Hand-over after my visit to a specialist maker of artists' and display goods, who sells through art shops and shopfitters.

They want a pair of life-size posable manikin hands, one right and one left, set by hand. Art students draw from them and jewellers show rings on them. It is a premium article: cost matters less than look and feel, but the workshop has to earn on 300 pairs a year.

What they need:

- **Size:** 180 to 230 mm from the base to the tip of the straight middle finger. The palm, with the base of the thumb, is at most 100 mm wide. The pair weighs no more than 600 g.
- **Poses:** open hand, fist with the thumb beside it, pointing, counting and a loose grasp, all of them lifelike.
- **Standing:** each hand stands by itself on a board sloping 5°, even with its fingers held out level.
- **Holding:** a level finger carries a 15 g ring or pencil at its tip without sinking. Moving any joint takes no more than 5 N at the fingertip.
- **Wear:** the hold should last 5,000 bends of each joint.
- **Rough handling:** students push the fingers past their limits. Any fingertip must take 15 N in any direction. The hands will also be knocked off tables; a fall may cost one replaceable piece, not the hand.
- **Repair:** the dealer renews a slack joint or a broken finger piece with hand tools.
- **Surroundings:** heated rooms in winter, damp ones in summer, 30 to 70% relative humidity.
- **Look:** both hands should look like metal, the right one pale gold and the left one copper brown.

The hands mate with nothing except the table. Processes and suppliers are open.

---

**What a held pose asks**

The poses settle the joints. A fist needs three bends in each finger, and a grasp needs two in the thumb. That is 14 hinges a hand and 28 a pair. A sideways joint at each knuckle would let the fingers spread, but no listed pose needs it, and it would be one more joint to work slack. I leave it out.

The middle finger is the worst case, with three 33.5 mm lengths, so its tip is 100.5 mm from the knuckle pin. At 15 N the knuckle sees 15 × 100.5 = 1,510 N·mm. Holding is a far smaller matter: the finger's own weight asks about 8 N·mm when level, and 15 g at the tip adds 0.147 × 100.5 = 15. That knuckle must therefore hold at least 23 N·mm. The upper limit comes from the shortest end piece, 25 mm on the little finger: 5 N there is 125 N·mm.

**Metal to look at, wood to hold**

Solid metal is the obvious way to a metal look. In beech I allow 480 g for the pair, about 650 cm³. The same volume in brass weighs over 5 kg, and the finger's 8 N·mm becomes more than 90. Moulded plastic would be light, but two palms and nine segment shapes mean eleven tools for 300 pairs. Beech under metallic lacquer meets the mass and needs only cutters. The palms are carved on a router. The segments are turned from square stock and then milled in three set-ups for pin hole, slot, and mortise or fingertip pad.

The segments serve both hands. Fingers are 16 mm in diameter, the little finger 14.5 and the thumb 18. The knuckles stand at 18.4 mm pitch, which leaves 2.4 mm between 16 mm fingers. All four lean 3° toward the little finger. The index hinge is turned 2.5° from the others, so the index moves away from its neighbour as it curls.

**A hinge that stays tight when the wood moves**

Elastic cord through ball joints is the usual cheap answer. The cord's path changes length as the finger bends, so it pulls the pose back, and the balls can twist. A wooden tongue clamped by a screw holds better at first. But beech moves about 2% across the grain between 30 and 70% humidity, and a stiff clamp has no travel to absorb that.

I put the spring into the joint instead. Each segment ends in a ball with a 4.0 mm slot. In the slot sits a leaf 3.8 mm thick, fixed to the piece nearer the wrist, so the joint has one pivot. A 5 × 1.5 mm EPDM O-ring lies in a groove of the leaf and is squeezed 20%, or 0.3 mm. It presses on one cheek and pushes the leaf's plain face against the other. When the slot moves by 2%, that is 0.08 mm, and most of the squeeze remains. With about 19 N on each face, friction is 0.6 × 19 × 3.4 for the rubber plus 0.2 × 19 × 4 for the plain face, 50 to 60 N·mm. Over the tolerances I expect 32 to 95, still to be measured. The knuckles and the thumb's root carry the most, so there the groove is shallower and the squeeze 25%, or 0.375 mm.

The pivot is a light coiled spring pin, 3 × 12 mm in the fingers and 3 × 16 in the thumb. A solid press-fit pin could split the cheeks as the wood dries and shrinks onto it; this one yields. The finger holes are blind, so one side of each finger stays unbroken. The thumb's go through.

**Leaves and their tenons**

The leaf takes the sideways push. At the root leaf's weakest section, through eye and groove, the modulus is about 20 mm³, so 1,510 / 20 gives 75 MPa, without the notch effect of either. Glass-filled PBT bears about 130 and takes up little water, so it keeps its fit in the slot. Three shapes cover all 28 joints, at 3,000, 3,000 and 2,400 a year. That justifies moulds, which also form grooves, eyes and glue keys. They are moulded in pale gold for the right hand and copper brown for the left.

Each leaf has a tenon epoxied into a mortise. In the palm there is room for 13 × 5.5 mm with about 17 mm of flank. The push gives 6 × 1,770 / (13 × 17²), about 3 MPa on the wood. The segments are tighter, because the mortise's floor must lie at least 4 mm above the segment's own slot. So the longer segments take a tenon ending 18 mm under the pin, and the short ones 14 mm. In the short ones the same sum gives more than the 10 MPa or so that beech bears across the grain, if the glue carries nothing. There I rely on the epoxy.

**Where the bending stops**

A shoulder on the back of each ball meets a flat rim 4.5 mm below the pin. At the middle knuckle, 1,510 N·mm on a lever of 4.8 mm is 315 N; on about 18 mm² that is 17.5 MPa, against some 50 along the grain. Going the other way, the knuckles turn 106° (little finger 108°) until the shaft rests in a shallow trough in the palm's front edge. I estimate 7 to 8 MPa there, against 10 across the grain. The outer joints turn 90°. The thumb's root turns 92° on the right hand and 100° on the left.

The open thumb leans 30° out, so four fingers can close beside it. At 80°, 65° and 35° the fingertips end just off the thumb mound. The price is that thumb and fingers share the same space: the thumb sweeps its whole range only with its own end joint and the fingers' knuckles straight.

The palm is one solid piece. Its wrist face, with the foot of the mound, is about 44 × 43 mm. The left palm mirrors the right, but with higher creases and a higher, nearly level thumb seat.

**Building and reopening a hand**

There are no wires or cords to route. The slots are stained in the hand's colour with a spirit stain, which builds no layer in them. The wood is then lacquered with slots, mortises and pin holes masked. The rings go onto the leaves, the leaves are glued into open cups, and the glue cures before a ball covers it. The flared slot mouth squeezes the ring as a segment slides on. The segment is then bent and pinned.

The thumb comes first, then finger by finger toward the side from which the pins enter, because neighbours hide each other's knuckle pins. As both hands share segments, that is the little-finger side on the right hand and the thumb side on the left. For repair, a tapping screw in the pin's bore is meant to draw it out; the thumb's end pin can be driven through. An inner knuckle is reached only after the fingers on its pin's open side come off.

**Against the brief**

Two changes asked for below, under the moving force and the fall, are still missing from the model that follows. They must be made before its release.

- **Height:** met. 103 mm to the knuckle plus 100 mm of leaning finger is about 203 mm, within 180 to 230.
- **Palm width:** met, about 86 mm over the mound, of the 100 allowed.
- **Mass:** met by estimate, 480 g the pair against 600.
- **Poses:** all are within the joints' ranges, with the thumb's limit above. Whether they look lifelike is to be judged on a sample.
- **Standing on 5°:** to be tested. I estimate 10° with the fingers level.
- **15 g at the tip:** to be tested. It needs 23 N·mm. With the outer joints' squeeze the loosest knuckle would hold 32, and a slot widened by damp could take most or all of that margin. The root leaf's groove is therefore 0.075 mm shallower. Damp takes back 0.08 mm, hardly more than that adds, so I expect the loosest knuckle to keep about 31.
- **Moving force:** missed by the tightest joints in dry wood. I expect 95 / 25 = 3.8 N in the tightest end joint, but drying can narrow the slot by 0.08 mm. That stiffens it about 1.5 times, to 5.7 N. The harder squeeze makes the knuckles and the thumb's root about 1.5 times as stiff, up to 143 N·mm, and more in dry wood. On the straight thumb's 65.5 mm that is 2.2 N. But a fully curled little finger has its tip only 25 mm from the knuckle pin, and there 143 N·mm asks 5.7 N, which is too much. So each knuckle is tried with a spring balance once it is pinned, and one above 125 N·mm gets a thinner ring from the stock. Dry wood can still carry a knuckle near that limit past 5 N when the finger is fully curled. So the squeeze in the root and finger leaves, and the limit at that trial, must be set anew for dry wood, with 23 N·mm still held in damp.
- **5,000 bends and the humidity range:** to be tested. The ring also takes a set, and the loosest knuckle can lose only about a quarter of its 31 N·mm before 15 g sinks it.
- **15 N on a fingertip:** to be tested. Back stops have margin, and so do the leaves unless the notch at the eye takes it. The troughs and forks have less, and the short tenons rely on their glue. The outer joints' stops at 90° press across the grain. That notch, the glue's share and these stops have yet to be worked out. At the slot's root I expect about 4 MPa, or 5.5 if the pin goes slack, and beech splits at 7 to 9.
- **A fall:** missed, because it can still break a leaf that is glued into the palm. A fork can split, as it can under a thumb's full force. I accept that, because the segment is renewable and should give way before the leaf glued in the palm. That is not sure: the leaf breaks at 15 × 130 / 75 = 26 N, and a fork with a tight pin at 15 × 7 / 4 = 26 N or more. The root leaf must therefore be held by a screw that the dealer can undo, not by epoxy, and its tenon must fill the mortise without glue; that fit and the screw's place and grip have to be worked out.
- **Repair with hand tools:** to be tested. Rings and segments can be renewed once the pin is out, but a screw may also spread a coiled pin in its blind hole. If it does, the finger holes must go through too. A glued leaf is not renewable by itself.
- **Metal look:** not shown yet. Stain and moulded colour lack the lacquer's metallic sheen, so a finished joint has to be looked at first. The wood is lacquered in gold and copper-brown metallic. Leaves of another colour and bare beech round them would stay visible in the slots and spoil it there, so the leaves are moulded in pale gold and copper brown, at the cost of keeping two stocks of each, and the slots are stained to match.
- **Cost:** not costed. Whether 300 pairs a year pay for the moulds, the carving and the assembly must be reckoned before tools are ordered.

design.py (build123d, millimetres) builds the pieces and their assembly, and ends with product, the parts list, where each made piece names the folder of its shop programs. Its other words: bodies: what moves as one, the first standing still; joins: how the copies of a body hold; joints: a tree, each at 0 in the pose drawn; after: joints that move first; holds_by: the pair that keeps a setting, or hand, or load; stops: copies that meet at the end of a range; order: each copy with the way it comes from, and how far; show: about six seconds of the product at work; yearly: how many are made in a year; spec: the ratings, loads, sizes and flows of such a product; drives: what moves each axis.

FILE: design.py
"""A right and a left posable manikin hand of lacquered beech, 14 friction hinges each."""

import math
from collections import namedtuple

from build123d import *


# ---- The hinge. Its own frame: origin on the pin, x along the pin, z along the digit, palm side toward -y.
RIM = 4.5  # from the pin down to the rim of the piece below, on which the shoulder stops
CUP_PLAY = 0.3  # air between ball and cup
COPE_PLAY = 0.4  # air round the piece below when the hinge is fully bent
EAR_PLAY, EAR_RAMP = 0.25, 5  # the ear round the pin clears the rim, and runs out into both stops at this angle
SLOT_W = 4.0
MOUTH_L, MOUTH_FLARE = 1.2, 30  # lead-in at the ball's pole, which squeezes the ring as the leaf goes in
# Each hinge has a leaf: a blade in the slot, and a thicker tenon that is glued into the piece below.
LEAF_PLAY = 0.2  # between the blade's grooved face and its cheek; the plain face rubs on the other
LEAF_DRAFT = 2  # degrees
BLADE_R, BLADE_ROOT_R = 7.3, 1.0  # the blade clears the largest ball, and thickens through this radius
NECK_R = 2.0  # between disc and tenon
# The tenon seats on the mortise's floor, which lies 4 mm or more above the segment's own slot.
# It reaches front and back from the pin's axis and ends so far under the pin; edge is its own radius, and corner the mortise's.
# Epoxy fills the keys, holes at these depths, and locks it; ribs run beside them (pitch, length).
Leaf = namedtuple("Leaf", "radius front back thick end edge corner key_d keys ribs")
FINGER_LEAF = Leaf(radius=6.25, front=5, back=5, thick=4.5, end=14, edge=1.5, corner=1.6, key_d=3, keys=(10.7,), ribs=(5.5, 3.2))  # in short segments
LONG_LEAF = FINGER_LEAF._replace(end=18, keys=(10.2, 14.7), ribs=(5.5, 7))  # in longer ones
ROOT_LEAF = Leaf(radius=6.75, front=5, back=8, thick=5.5, end=26, edge=2.7, corner=2.8, key_d=5, keys=(13, 20), ribs=(6.4, 12))  # in the palm
LEAVES = {FINGER_LEAF: "finger leaf", LONG_LEAF: "long leaf", ROOT_LEAF: "root leaf"}
HEEL_R = 12  # a root leaf widens backward through this radius, to make up for its ring's groove
BEAD_R, BEAD_H, BEAD_DROP = 1.5, 0.5, 7
RIB_W, RIB_H = 0.8, 0.1  # air and spare epoxy rise between the ribs into the open cup
TENON_PLAY = 0.1  # over the tenon's edges and ribs, which set it true; the glue line is 0.15 on each face
WELL = 0.2  # in the middle of the mortise's floor, for the scar of the leaf's gate; the tenon seats on both sides of it
# The brake: an O-ring, stretched into a groove of the blade, presses on one cheek and pushes the blade against the other.
RING_BORE, RING_CORD = 5, 1.5  # metric O-ring, 70 Shore A, drawn unsqueezed
# At 0.2: 19 N and 60 N mm of friction, 32 at the loosest; the longest finger's weight asks 8 N mm, and 23 with 15 g at its tip.
# The root leaf squeezes harder, to make up for a slot widened by damp.
RING_SQUEEZE = {FINGER_LEAF: 0.2, LONG_LEAF: 0.2, ROOT_LEAF: 0.25}
GROOVE_BORE, GROOVE_D, GROOVE_CORNER = 5.1, 9.0, 0.5
# The pin is a light coiled spring pin, ISO 8751: it yields to the wood and follows it, and a tapping screw in its bore draws it out.
PIN_D, PIN_BORE = 3.0, 2.2
PIN_LEAD_IN = 0.3
EYE_D = 3.2  # the pin turns freely in the leaf
RING_FLOOR = {leaf: SLOT_W / 2 - RING_CORD * (1 - squeeze) for leaf, squeeze in RING_SQUEEZE.items()}
EAR = RIM - EAR_PLAY
PAD_LENGTH, PAD_AXIS, PAD_OVER = 1.9, 1.15, 0.3  # fingertip pad: length and place of its axis in radii; stand-off in mm
NAIL_LENGTH, NAIL_SPAN, NAIL_DEPTH, NAIL_EDGE_D = 1.5, 48, 0.5, 3.175  # radii, degrees, mm, mm


class Size:
    """The sizes of one hinge, worked out from the digit's diameter; ball and shoulder are radii."""

    def __init__(self, diameter, ball, shoulder, slot_root, pin_length, pin_floor=None):
        self.ball, self.shoulder, self.pin_length = ball, shoulder, pin_length
        self.slot_root = slot_root  # the slot's corners are round, so that no split starts there
        self.blind = pin_floor is not None
        self.pin_end = pin_floor or pin_length / 2
        self.radius = diameter / 2
        self.cup = ball + CUP_PLAY
        self.cope = self.radius + COPE_PLAY
        self.round_end = (RIM ** 2 + (self.radius - shoulder) ** 2) / (2 * (self.radius - shoulder))  # from the shaft to the shoulder
        self.land = max(self.radius, math.hypot(shoulder, RIM)) + CUP_PLAY  # spot face, in which the shoulder swings
        self.pad = PAD_LENGTH * self.radius
        self.pad_axis = PAD_AXIS * self.radius
        self.pad_radius = self.pad_axis + self.radius + PAD_OVER
        self.nail = NAIL_LENGTH * self.radius
        self.nail_path = self.radius - NAIL_DEPTH + NAIL_EDGE_D / 2


# The shoulder, on the back of each ball, is the stop of the straight digit
# A finger's pin hole is blind, with its floor so far past the middle
FINGER = Size(16, ball=7, shoulder=7.5, slot_root=1.6, pin_length=12, pin_floor=6)
LITTLE = Size(14.5, ball=6.25, shoulder=7, slot_root=1.6, pin_length=12, pin_floor=5.5)
THUMB = Size(18, ball=7.5, shoulder=7.75, slot_root=2, pin_length=16)

# ---- Segments: size, length from the pin to the next pin or to the tip, depth of the slot from the pin, and the leaf that it carries
# A slot is as short as its leaf and the cutter allow; the thumb's runs on up its back.
SEGMENTS = {
    "first segment": (FINGER, 30, 8, LONG_LEAF),
    "second segment": (FINGER, 25.5, 7.5, FINGER_LEAF),
    "long segment": (FINGER, 33.5, 8, LONG_LEAF),
    "fingertip": (FINGER, 33.5, 7.5, None),
    "little first segment": (LITTLE, 26, 7.5, FINGER_LEAF),
    "little second segment": (LITTLE, 25, 7, FINGER_LEAF),
    "little fingertip": (LITTLE, 25, 7, None),
    "thumb segment": (THUMB, 32, 10, LONG_LEAF),
    "thumb tip": (THUMB, 33.5, 10, None),
}
DIGITS = {
    "thumb": ("thumb segment", "thumb tip"),
    "index": ("first segment", "second segment", "fingertip"),
    "middle": ("long segment", "long segment", "fingertip"),
    "ring": ("first segment", "second segment", "fingertip"),
    "little": ("little first segment", "little second segment", "little fingertip"),
}

# ---- The palm, given as a right hand: wrist face on z = 0, thumb toward +x, palm side toward -y
# Each hand stands alone at a tilt of 10 degrees, even with its fingers level
WRIST = (-16.5, 20, -25, 16.5, 16)  # x from, x to, y from, y to, length of the rounded corners along x
HEEL = (-35, 34.5, -17.5, 16.5, 22)  # the back of the hand is flat
CROWN = (-41, 31.5, -17.5, 14, 22)
CROWN_Z = 105
CROWN_BACK_R = (13, 14.5)  # the crown's back corners are fuller, and stand solid behind the index and the little finger
CORNER_DEPTH = 15  # of the rounded corners along y
MOUND = [(7, -7, 16.5, 19), (14.5, -7.5, 26, 17.5), (18, -10.5, 30.5, 17), (18, -13, 31.5, 16.5), (7, -7, 21, 13)]  # x, y, half length, half width
MOUND_START = -2  # height of the first oval; the others follow at even steps
BROW_Y, BROW_Z = -8, 94  # the upper front slants back from a crease in the flat front, through this point
SCOOP_R = 10  # between that slant and the thumb's seat
TOP_DROP, TOP_SLOPE, TOP_EDGE_R = 5.5, 26, 6.5  # top face: under the knuckle pins, falling to the front
KNUCKLE_X, KNUCKLE_Z, KNUCKLE_PITCH, KNUCKLE_RISE = -5.3, 103, 18.4, 1  # middle of the row; it rises toward the index
LEAN = -3  # all four fingers lean alike, so that they stay apart however far they curl
SPLAY = {"index": 1, "middle": -1.5, "ring": -1.5, "little": -1.5}  # each hinge turned about its finger, toward the thumb
RUN_OUT = {"index": (0, 60), "little": (180, 105)}  # the outer spot faces run out through the side over these angles, up to a wall of 2 mm
RUN_OUT_L = 15  # from the pin into the open
THUMB_X, THUMB_Y = 33.5, -27
# Each fully bent digit stops with its shaft in a trough: the thumb in its seat, a finger in the palm's rounded front edge.
# A trough runs from and to, along the digit, and its radius is larger than the shaft's by a play.
TROUGH_EDGE = 3.2
THUMB_TROUGH = (-2, 26, 0.5)  # the lacquered thumb swings clear of its wall
FINGER_TROUGH = (3.5, 18, 0.1)  # a shallow stop face
THUMB_PROUD = 2  # root pin above the seat
MOUND_TURN, MOUND_FULL = -44, 2.4  # the mound's ovals point to the thumb; 2 would be an ellipse

# ---- Ranges from the straight digit
KNUCKLE_RANGE = {"index": 106, "middle": 106, "ring": 106, "little": 108}
JOINT_RANGE = 90
FIST = (80, 65, 35)  # knuckle, middle and end joint, with the fingertips just off the mound
THUMB_OUT = 30  # the open thumb leans this far from upright, clear of the fist
THUMB_IN = 70  # the shut one lies across the palm, this far from square to its seat

# The left palm is the right one mirrored, but its creases are higher, and its thumb's seat higher and nearly level.
Hand = namedtuple("Hand", "side colour stand turn heel_z crease_z mound_step thumb_z thumb_forward seat_out pose")
HANDS = {
    "Right": Hand(
        side=1, colour="#c9a562", stand=(-64.5, 15), turn=-12,
        heel_z=23.5, crease_z=59, mound_step=17.5, thumb_z=48.5, thumb_forward=16, seat_out=8,
        pose={"index": (43, 16, 15), "middle": (19, 10, 15), "ring": (39, 19, 17), "little": (36, 53, 18), "thumb": (71, 33)}),
    "Left": Hand(
        side=-1, colour="#8a4519", stand=(102.5, -21), turn=-52,
        heel_z=27.5, crease_z=63, mound_step=20.5, thumb_z=61, thumb_forward=3, seat_out=0,
        pose={"index": (34, 53, 23), "middle": (45, 49, 16), "ring": (51, 37, 22), "little": (27, 46, 15), "thumb": (72, 71)}),
}


def is_tip(kind):
    return kind.endswith("tip")


def thumb_frame(hand, side, out):
    """On the thumb's root pin, leaning away from the palm by that angle; side is -1 on the mirrored palm."""
    return Pos(side * THUMB_X, THUMB_Y, hand.thumb_z) * Rot(hand.thumb_forward, side * out, -90 * side)


def root_frame(hand, digit, side):
    """Where a straight digit's first hinge lies on the palm."""
    if digit == "thumb":
        return thumb_frame(hand, side, THUMB_OUT)
    along = KNUCKLE_PITCH * (1.5 - list(SPLAY).index(digit))
    return Pos(side * (KNUCKLE_X + along), 0, KNUCKLE_Z + along * math.tan(math.radians(KNUCKLE_RISE))) * Rot(0, side * LEAN, side * SPLAY[digit])


def root_range(hand, digit):
    return KNUCKLE_RANGE.get(digit, THUMB_OUT - hand.seat_out + THUMB_IN)


def mortise_size(leaf):
    """Along the pin, and from front to back."""
    return leaf.thick + 2 * RIB_H + TENON_PLAY, leaf.front + leaf.back + TENON_PLAY


def socket(size, leaf):
    """The room for a hinge in the piece below it: spot face, cup and mortise."""
    (thick, wide), middle = mortise_size(leaf), (leaf.back - leaf.front) / 2
    with BuildPart() as room:
        with BuildSketch(Plane.XY.offset(-RIM)):
            Circle(size.land)
        extrude(amount=2 * size.radius)
        Sphere(size.cup)
        with BuildSketch():
            with Locations((0, middle)):
                RectangleRounded(thick, wide, leaf.corner)
        extrude(amount=-leaf.end)
        with Locations((0, middle, -leaf.end)):
            Cylinder(leaf.corner, 2 * WELL)
    return room.part


def run_out(angles):
    """The sector through which an outer knuckle's spot face opens to the side."""
    with BuildPart() as room:
        with BuildSketch(Plane.XY.offset(-RIM)):
            Polygon((0, 0), *(Vector(RUN_OUT_L, 0).rotate(Axis.Z, angle) for angle in sorted(angles)), align=None)
        extrude(amount=2 * RIM)
    return room.part


def ear_outline():
    """Seen along the pin: where the shoulder begins, and the corner in which the ear's two ramps meet."""
    sin, cos = math.sin(math.radians(EAR_RAMP)), math.cos(math.radians(EAR_RAMP))
    return (RIM * cos - EAR) / sin, -EAR / (cos + sin)


def relief(size):
    """What is cut from a segment's round end: the cope on the palm side, the ear's edge and the back shoulder."""
    (stop, corner), far = ear_outline(), 2 * size.radius
    with BuildPart() as room:
        with BuildSketch(Plane.XZ):
            Circle(size.cope)
            Rectangle(2 * size.cope, far, align=(Align.CENTER, Align.MAX))
        extrude(amount=far, both=True)
        with BuildSketch(Plane.YZ) as kept:
            Polygon((corner, corner), (stop, -RIM), (far, -RIM), (far, far), (-RIM, far), (-RIM, stop), align=None)
            fillet(kept.vertices().sort_by_distance((corner, corner, 0))[0], EAR)
        extrude(amount=far, both=True, mode=Mode.SUBTRACT)
    return room.part


def pad(size, length):
    """The crowned body that gives a fingertip its slanting oval pad."""
    with BuildPart() as crown:
        with BuildSketch(Plane.XZ):
            with Locations((0, length - size.pad)):
                Ellipse(size.pad_radius, size.pad)
                Rectangle(2 * size.pad_radius, 2 * length, align=(Align.CENTER, Align.MAX))
            split(bisect_by=Plane.YZ)
        revolve(axis=Axis.Z)
    return Pos(0, size.pad_axis, 0) * crown.part


def segment(kind):
    size, length, slot, leaf = SEGMENTS[kind]
    with BuildPart() as piece:
        # turned shaft with a round end
        top = length + 1 if is_tip(kind) else length - RIM
        with BuildSketch(Plane.XZ):
            with BuildLine():
                Polyline((size.shoulder, -RIM), (0, -RIM), (0, top), (size.radius, top), (size.radius, 0))
                RadiusArc((size.radius, 0), (size.shoulder, -RIM), size.round_end)
            make_face()
        revolve(axis=Axis.Z)
        # ball, standing in its relief
        add(relief(size), mode=Mode.SUBTRACT)
        Sphere(size.ball)
        # slot for the leaf, with a flared mouth and a round root
        with BuildSketch(Plane.XZ):
            flare = SLOT_W / 2 + MOUTH_L * math.tan(math.radians(MOUTH_FLARE))
            x, z = SLOT_W / 2 - size.slot_root, slot - size.slot_root
            Polygon((0, -size.ball), (flare, -size.ball), (SLOT_W / 2, MOUTH_L - size.ball), (SLOT_W / 2, z), (x, slot), (0, slot), align=None)
            with Locations((x, z)):
                Circle(size.slot_root)
            mirror(about=Plane.YZ)
        extrude(amount=2 * size.radius, both=True, mode=Mode.SUBTRACT)
        # pin hole, with a lead-in at each mouth
        for side in (Plane.ZY,) if size.blind else (Plane.ZY, Plane.YZ):
            with Locations(side.offset(size.radius)):
                CounterSinkHole(PIN_D / 2, PIN_D / 2 + PIN_LEAD_IN, size.radius + (size.pin_end if size.blind else 0), 90)
        if is_tip(kind):
            add(pad(size, length), mode=Mode.INTERSECT)
            # nail
            with BuildSketch(Plane.XY.offset(length - size.nail)):
                with BuildLine(mode=Mode.PRIVATE) as bed:
                    CenterArc((0, 0), size.nail_path, 90 - NAIL_SPAN / 2, NAIL_SPAN)
                SlotArc(bed.edge(), NAIL_EDGE_D)
            extrude(amount=size.nail, mode=Mode.SUBTRACT)
        else:
            with Locations((0, 0, length)):
                add(socket(size, leaf), mode=Mode.SUBTRACT)
    return piece.part


def pin(length):
    with BuildPart() as piece:
        Cylinder(PIN_D / 2, length, align=(Align.CENTER, Align.CENTER, Align.MIN))
        chamfer(piece.edges().filter_by(GeomType.CIRCLE), PIN_D / 15)
        Hole(PIN_BORE / 2)
    return piece.part


def leaf_outline(leaf):
    """Seen along the pin: a disc on its tenon, with a neck in front, and behind a second neck or a heel."""
    with BuildSketch() as outline:
        Circle(leaf.radius)
        with Locations((-leaf.front, 0)):
            Rectangle(2 * leaf.front, leaf.end, align=(Align.MIN, Align.MAX))
        if leaf is ROOT_LEAF:
            turn = math.degrees(math.acos((HEEL_R - leaf.back) / (HEEL_R - leaf.radius)))
            with BuildLine():
                heel = CenterArc(Vector(leaf.radius - HEEL_R, 0).rotate(Axis.Z, turn), HEEL_R, 0, turn)
                Polyline(heel @ 1, (0, 0), (0, -leaf.end), (leaf.back, -leaf.end), heel @ 0)
            make_face()
        fillet(outline.vertices().sort_by_distance((-leaf.front, -RIM, 0))[:1], NECK_R)
        if leaf is not ROOT_LEAF:
            fillet(outline.vertices().sort_by_distance((leaf.back, -RIM, 0))[:1], NECK_R)
        fillet(outline.vertices().group_by(Axis.Y)[0], leaf.corner)
    return outline.sketch


def leaf_piece(leaf):
    middle, blade = (leaf.back - leaf.front) / 2, BLADE_R + BLADE_ROOT_R
    with BuildPart() as piece:
        # disc and tenon
        extrude(Plane.YZ * leaf_outline(leaf), amount=leaf.thick / 2, both=True)
        fillet([edge for face in piece.faces().filter_by(Axis.X) for edge in face.edges()], leaf.edge)
        if leaf is ROOT_LEAF:
            with Locations((0, BEAD_R - BEAD_H - leaf.front, -BEAD_DROP)):
                Sphere(BEAD_R, rotation=(0, 0, 90))
        for side, play in ((1, LEAF_PLAY), (-1, 0)):
            # blade, thinned to the slot; a heel is thinned with it, for the shoulder to pass
            with BuildPart(mode=Mode.SUBTRACT) as thinning:
                with BuildSketch(Plane.YZ.offset(side * (SLOT_W / 2 - play))):
                    Circle(blade)
                    if leaf is ROOT_LEAF:
                        Rectangle(2 * blade, 2 * blade, align=(Align.MIN, Align.CENTER))
                extrude(amount=side * leaf.thick)
                fillet(thinning.faces().sort_by(Axis.X, reverse=side < 0)[0].edges(), BLADE_ROOT_R)
            # ribs
            parting = Plane((0, 0, 0), x_dir=(0, 1, 0), z_dir=(side, 0, 0))
            with BuildSketch(parting.offset(leaf.thick / 2)):
                with Locations((middle, -side * (leaf.keys[0] + leaf.keys[-1]) / 2)), GridLocations(leaf.ribs[0], 0, 2, 1):
                    SlotOverall(leaf.ribs[1], RIB_W, rotation=90)
            extrude(amount=RIB_H, taper=45)
            # eye and glue keys, cored from both halves of the mould
            with BuildSketch(parting):
                Circle(EYE_D / 2)
                with Locations(*((middle, -side * depth) for depth in leaf.keys)):
                    Circle(leaf.key_d / 2)
            extrude(amount=leaf.thick, taper=-LEAF_DRAFT, mode=Mode.SUBTRACT)
        # groove for the friction ring, with a rounded floor
        with BuildSketch(Plane.XY) as groove:
            with Locations((RING_FLOOR[leaf], (GROOVE_D + GROOVE_BORE) / 4)):
                Trapezoid((GROOVE_D - GROOVE_BORE) / 2, RING_CORD, 90 + LEAF_DRAFT, rotation=-90, align=(Align.CENTER, Align.MIN))
            fillet(groove.vertices().group_by(Axis.X)[0], GROOVE_CORNER)
        revolve(axis=Axis.X, mode=Mode.SUBTRACT)
    return piece.part


def palm_section(z, x0, x1, y0, y1, corner, back_radii=()):
    """Flat in front and behind, with a quarter ellipse at each corner, or a quarter circle at the two back ones."""
    front = [(corner, CORNER_DEPTH)] * 2
    radii = ([(r, r) for r in back_radii] or front) + front
    places = [(x1, y1, -1, -1), (x0, y1, 1, -1), (x0, y0, 1, 1), (x1, y0, -1, 1)]
    with BuildSketch(Plane.XY.offset(z)) as section:
        with BuildLine():
            arcs = [EllipticalCenterArc((x + i * a, y + j * b), a, b, start_angle=90 * k, arc_size=90) for k, ((x, y, i, j), (a, b)) in enumerate(zip(places, radii))]
            for arc, following in zip(arcs, arcs[1:] + arcs[:1]):
                Line(arc @ 1, following @ 0)
        make_face()
    return section.sketch


def mound_section(z, x, y, half_length, half_width):
    """A full oval; its seam lies inside the palm."""
    def swell(value):
        return math.copysign(abs(value) ** (2 / MOUND_FULL), value)

    turns = [math.radians(180 + 30 * k) for k in range(12)]
    with BuildSketch(Plane((x, y, z)).rotated((0, 0, MOUND_TURN))) as section:
        with BuildLine():
            Spline([(half_length * swell(math.cos(t)), half_width * swell(math.sin(t))) for t in turns], periodic=True)
        make_face()
    return section.sketch


def envelope(hand):
    """The flat cuts of the palm and their roundings: wrist face, thumb seat, slanted front and top."""
    slant = Plane((0, BROW_Y, BROW_Z), z_dir=(0, hand.crease_z - BROW_Z, BROW_Y - HEEL[2]))
    seat = Plane(thumb_frame(hand, 1, hand.seat_out)).offset(-THUMB_PROUD)
    top = Plane(Pos(KNUCKLE_X, 0, KNUCKLE_Z - TOP_DROP) * Rot(0, -KNUCKLE_RISE, 0) * Rot(TOP_SLOPE, 0, 0))
    block = dict(length=120, width=100, height=130, align=(Align.CENTER, Align.CENTER, Align.MIN))
    with BuildPart() as waste:
        Box(**block)
        split(bisect_by=slant)
        split(bisect_by=seat)
    with BuildPart() as kept:
        Box(**block)
        add(waste.part, mode=Mode.SUBTRACT)
        split(bisect_by=top, keep=Keep.BOTTOM)
        scoop, brow = kept.faces().filter_by(slant)[0].edges().sort_by(SortBy.LENGTH)[-2:].sort_by(Axis.Z)
        fillet(scoop, SCOOP_R)
        fillet(kept.edges().sort_by_distance(brow.center())[0], TOP_EDGE_R)
    return kept.part


def trough_sizes(digit):
    return THUMB_TROUGH if digit == "thumb" else FINGER_TROUGH


def trough(size, start, end, play):
    """The hollow in which a fully bent digit comes to rest, along z."""
    with BuildPart() as room:
        with Locations((0, play, start)):
            Cylinder(size.radius + play, end - start, align=(Align.CENTER, Align.CENTER, Align.MIN))
        fillet(room.edges().filter_by(GeomType.CIRCLE), TROUGH_EDGE)
    return room.part


def palm(name, sockets=True):
    hand = HANDS[name]
    with BuildPart() as piece:
        # wrist, heel and body
        loft([palm_section(0, *WRIST), palm_section(hand.heel_z, *HEEL), palm_section(CROWN_Z, *CROWN, CROWN_BACK_R)], ruled=True)
        # thumb mound
        loft([mound_section(MOUND_START + k * hand.mound_step, *oval) for k, oval in enumerate(MOUND)])
        add(envelope(hand), mode=Mode.INTERSECT)
        if sockets:
            for digit, kinds in DIGITS.items():
                size, root = SEGMENTS[kinds[0]][0], root_frame(hand, digit, 1)
                with Locations(root * Rot(root_range(hand, digit), 0, 0)):
                    add(trough(size, *trough_sizes(digit)), mode=Mode.SUBTRACT)
                with Locations(root):
                    add(socket(size, ROOT_LEAF), mode=Mode.SUBTRACT)
                    if digit in RUN_OUT:
                        add(run_out(RUN_OUT[digit]), mode=Mode.SUBTRACT)
        if hand.side < 0:
            mirror(about=Plane.YZ, mode=Mode.REPLACE)
    return piece.part


def make_right_palm():
    return palm("Right")


def make_left_palm():
    return palm("Left")


def make_first_segment():
    return segment("first segment")


def make_second_segment():
    return segment("second segment")


def make_long_segment():
    return segment("long segment")


def make_fingertip():
    return segment("fingertip")


def make_little_first_segment():
    return segment("little first segment")


def make_little_second_segment():
    return segment("little second segment")


def make_little_fingertip():
    return segment("little fingertip")


def make_thumb_segment():
    return segment("thumb segment")


def make_thumb_tip():
    return segment("thumb tip")


def make_finger_leaf():
    return leaf_piece(FINGER_LEAF)


def make_long_leaf():
    return leaf_piece(LONG_LEAF)


def make_root_leaf():
    return leaf_piece(ROOT_LEAF)


def make_finger_pin():
    return pin(FINGER.pin_length)


def make_thumb_pin():
    return pin(THUMB.pin_length)


def make_friction_ring():
    with BuildPart() as piece:
        Torus((RING_BORE + RING_CORD) / 2, RING_CORD / 2)
    return piece.part


# ---- The 28 hinges, each digit from the palm outward
Hinge = namedtuple("Hinge", "name hand digit level below angle reach segment leaf ring pin parent fixed bent")
STANDS = {name: Pos(*hand.stand, 0) * Rot(0, 0, hand.turn) for name, hand in HANDS.items()}
HINGES, PLACES = [], {}


def put(piece, place):
    """Notes where a copy of the piece stands, and gives the copy's name."""
    PLACES.setdefault(piece, []).append(place)
    return f"{piece}-{len(PLACES[piece])}"


for name, hand in HANDS.items():
    palm_copy = put(f"{name} palm", STANDS[name])
    for digit, kinds in DIGITS.items():
        fixed, parent, below, leaf = STANDS[name] * root_frame(hand, digit, hand.side), palm_copy, "palms", ROOT_LEAF
        words = ("root", "end") if digit == "thumb" else ("knuckle", "middle joint", "end joint")
        for level, (kind, angle, word) in enumerate(zip(kinds, hand.pose[digit], words)):
            size, length, _, next_leaf = SEGMENTS[kind]
            bent = fixed * Rot(angle, 0, 0)
            HINGES.append(Hinge(
                name=f"{name.lower()} {digit} {word}", hand=name, digit=digit, level=level, below=below, angle=angle,
                reach=JOINT_RANGE if level else root_range(hand, digit),
                segment=put(f"{name} {kind}", bent), leaf=put(f"{name} {LEAVES[leaf]}", fixed),
                ring=put("Friction ring", fixed * Pos((RING_FLOOR[leaf] + SLOT_W / 2) / 2, 0, 0) * Rot(0, 90, 0)),
                pin=put("Thumb pin" if size is THUMB else "Finger pin", bent * Pos(size.pin_end - size.pin_length, 0, 0) * Rot(0, 90, 0)),
                parent=parent, fixed=fixed, bent=bent))
            fixed, parent, below, leaf = bent * Pos(0, 0, length), HINGES[-1].segment, HINGES[-1].name, next_leaf


def copies(piece, shape):
    return [place * shape for place in PLACES[piece]]


if __name__ == "__main__":
    first, second, long, tip = make_first_segment(), make_second_segment(), make_long_segment(), make_fingertip()
    little_first, little_second, little_tip = make_little_first_segment(), make_little_second_segment(), make_little_fingertip()
    thumb, thumb_tip = make_thumb_segment(), make_thumb_tip()
    root_leaf, long_leaf, finger_leaf = make_root_leaf(), make_long_leaf(), make_finger_leaf()
    assembly = Compound(children=[
        STANDS["Right"] * make_right_palm(),  # Right palm-1
        *copies("Right first segment", first),  # Right first segment
        *copies("Right second segment", second),  # Right second segment
        *copies("Right long segment", long),  # Right long segment
        *copies("Right fingertip", tip),  # Right fingertip
        *copies("Right little first segment", little_first),  # Right little first segment
        *copies("Right little second segment", little_second),  # Right little second segment
        *copies("Right little fingertip", little_tip),  # Right little fingertip
        *copies("Right thumb segment", thumb),  # Right thumb segment
        *copies("Right thumb tip", thumb_tip),  # Right thumb tip
        STANDS["Left"] * make_left_palm(),  # Left palm-1
        *copies("Left first segment", first),  # Left first segment
        *copies("Left second segment", second),  # Left second segment
        *copies("Left long segment", long),  # Left long segment
        *copies("Left fingertip", tip),  # Left fingertip
        *copies("Left little first segment", little_first),  # Left little first segment
        *copies("Left little second segment", little_second),  # Left little second segment
        *copies("Left little fingertip", little_tip),  # Left little fingertip
        *copies("Left thumb segment", thumb),  # Left thumb segment
        *copies("Left thumb tip", thumb_tip),  # Left thumb tip
        *copies("Right root leaf", root_leaf),  # Right root leaf
        *copies("Right long leaf", long_leaf),  # Right long leaf
        *copies("Right finger leaf", finger_leaf),  # Right finger leaf
        *copies("Left root leaf", root_leaf),  # Left root leaf
        *copies("Left long leaf", long_leaf),  # Left long leaf
        *copies("Left finger leaf", finger_leaf),  # Left finger leaf
        *copies("Friction ring", make_friction_ring()),  # Friction ring
        *copies("Finger pin", make_finger_pin()),  # Finger pin
        *copies("Thumb pin", make_thumb_pin()),  # Thumb pin
    ])


def way(place, x, y, z):
    """A direction of that frame, in the product's."""
    return list((place * Pos(x, y, z)).position - place.position)


def chain(name, digit):
    return [h for h in HINGES if (h.hand, h.digit) == (name, digit)]


def carried(body):
    """The leaves that are glued into a body, with their rings."""
    return [copy for h in HINGES if h.below == body for copy in (h.leaf, h.ring)]


def cleared(h):
    """The hinges that are straightened before this one can run its whole range."""
    others = [] if h.level else chain(h.hand, h.digit)[1:]
    if h.digit == "thumb":
        others += [chain(h.hand, digit)[0] for digit in SPLAY]
    elif h.digit in ("middle", "ring") and not h.level:
        others += chain(h.hand, "thumb")
    return {other.name: -other.angle for other in others}


def ringed(h):
    """The ring is stretched into its leaf's groove."""
    return {"group": h.leaf + " with ring", "steps": [{"put": [h.leaf]}, {"put": [h.ring], "from": way(h.fixed, 1, 0, 0), "travel": 10}]}


def glued(h):
    """The leaf, its tenon sanded and degreased, is pushed home into the open cup; spare epoxy is wiped away, and the rest cures before a ball covers it."""
    return {"put": [f"@{h.leaf} with ring"], "from": way(h.fixed, 0, 0, 1), "travel": 20}


def pinned(h):
    """The segment, with the next leaf already in it, slides straight onto its own leaf, and is bent and pinned."""
    side = HANDS[h.hand].side if h.digit == "thumb" else -1
    return [
        {"put": [h.segment if h == chain(h.hand, h.digit)[-1] else f"@{h.segment} with leaf"], "from": way(h.fixed, 0, 0, 1), "travel": 20,
         "turn": {"at": list(h.fixed.position), "axis": way(h.fixed, 1, 0, 0), "angle": -h.angle}},
        {"put": [h.pin], "from": way(h.fixed, side, 0, 0), "travel": 20}]


def built(name):
    """One hand: the thumb, then finger by finger toward the side from which the pins enter."""
    steps = []
    for digit in ["thumb", *list(SPLAY)[::HANDS[name].side]]:
        root, *others = chain(name, digit)
        steps += [ringed(h) for h in (root, *others)]
        steps += [{"group": h.parent + " with leaf", "steps": [{"put": [h.parent]}, glued(h)]} for h in others]
        steps += [glued(root), *(step for h in (root, *others) for step in pinned(h))]
    return steps


def gesture(curl, thumb, raised=()):
    """Joint values of both hands, from angles measured from the straight digit; raised fingers stay straight."""
    return {h.name: (0 if h.digit in raised else (thumb if h.digit == "thumb" else curl)[h.level]) - h.angle for h in HINGES}


product = {
    "name": "A pair of posable manikin hands",
    "yearly": 300,
    "pieces": {
        **{f"{name} palm": {"folder": f"{name.lower()}_palm", "material": "beech", "finish": f"{hand.colour} metallic paint"} for name, hand in HANDS.items()},
        **{f"{name} {kind}": {"folder": kind.replace(" ", "_"), "material": "beech", "finish": f"{hand.colour} metallic paint"} for name, hand in HANDS.items() for kind in SEGMENTS},
        **{f"{name} {leaf}": {"folder": leaf.replace(" ", "_"), "material": "PBT-GF30", "finish": f"{hand.colour} plastic"} for name, hand in HANDS.items() for leaf in LEAVES.values()},
        "Friction ring": {"bought": f"ORING {RING_BORE}x{RING_CORD}", "material": "rubber EPDM"},
        "Finger pin": {"bought": f"coiled spring pin ISO 8751 3x{FINGER.pin_length}, light duty", "material": "stainless spring steel 301", "grams": 0.3},
        "Thumb pin": {"bought": f"coiled spring pin ISO 8751 3x{THUMB.pin_length}, light duty", "material": "stainless spring steel 301", "grams": 0.4},
    },
    "bodies": {
        # the two hands stand free of each other, and share one fixed body here
        "palms": [f"{name} palm-1" for name in HANDS] + carried("palms"),
        **{h.name: [h.segment, h.pin] + carried(h.name) for h in HINGES},
    },
    # the leaves are epoxied for life; the pins can be drawn, to renew a ring or a segment
    "joins": [[h.leaf, h.parent, "glue"] for h in HINGES] + [[h.pin, h.segment, "press"] for h in HINGES],
    "joints": [
        {"name": h.name, "type": "hinge", "on": h.below, "moves": h.name, "at": list(h.fixed.position), "axis": way(h.fixed, 1, 0, 0),
         "range": [-h.angle, h.reach - h.angle], "holds_by": [h.ring, h.segment],
         "after": cleared(h)}
        for h in HINGES],
    "stops": [{"joint": h.name, "at": end - h.angle, "between": [h.segment, h.parent]} for h in HINGES for end in (0, h.reach)],
    "order": [{"put": [f"{name} palm-1" for name in HANDS]}, *(step for name in HANDS for step in built(name))],
    "show": [
        {"move": gesture((0, 0, 0), (0, 0)), "seconds": 1},  # open hand
        {"move": gesture(FIST, (0, 0)), "seconds": 1},  # fist, thumb out
        {"move": gesture(FIST, (0, 0), raised=["index"]), "seconds": 0.7},  # counting one
        {"move": gesture(FIST, (0, 0), raised=["index", "middle"]), "seconds": 0.7},  # counting two
        {"move": gesture((0, 0, 0), (0, 0)), "seconds": 0.7},
        {"move": gesture((50, 55, 40), (75, 55)), "seconds": 1.1},  # grasp
        {"move": {h.name: 0 for h in HINGES}, "seconds": 1},
    ],
    "drives": [],  # every hinge is set by hand
    "spec": {"grams": 480},
}
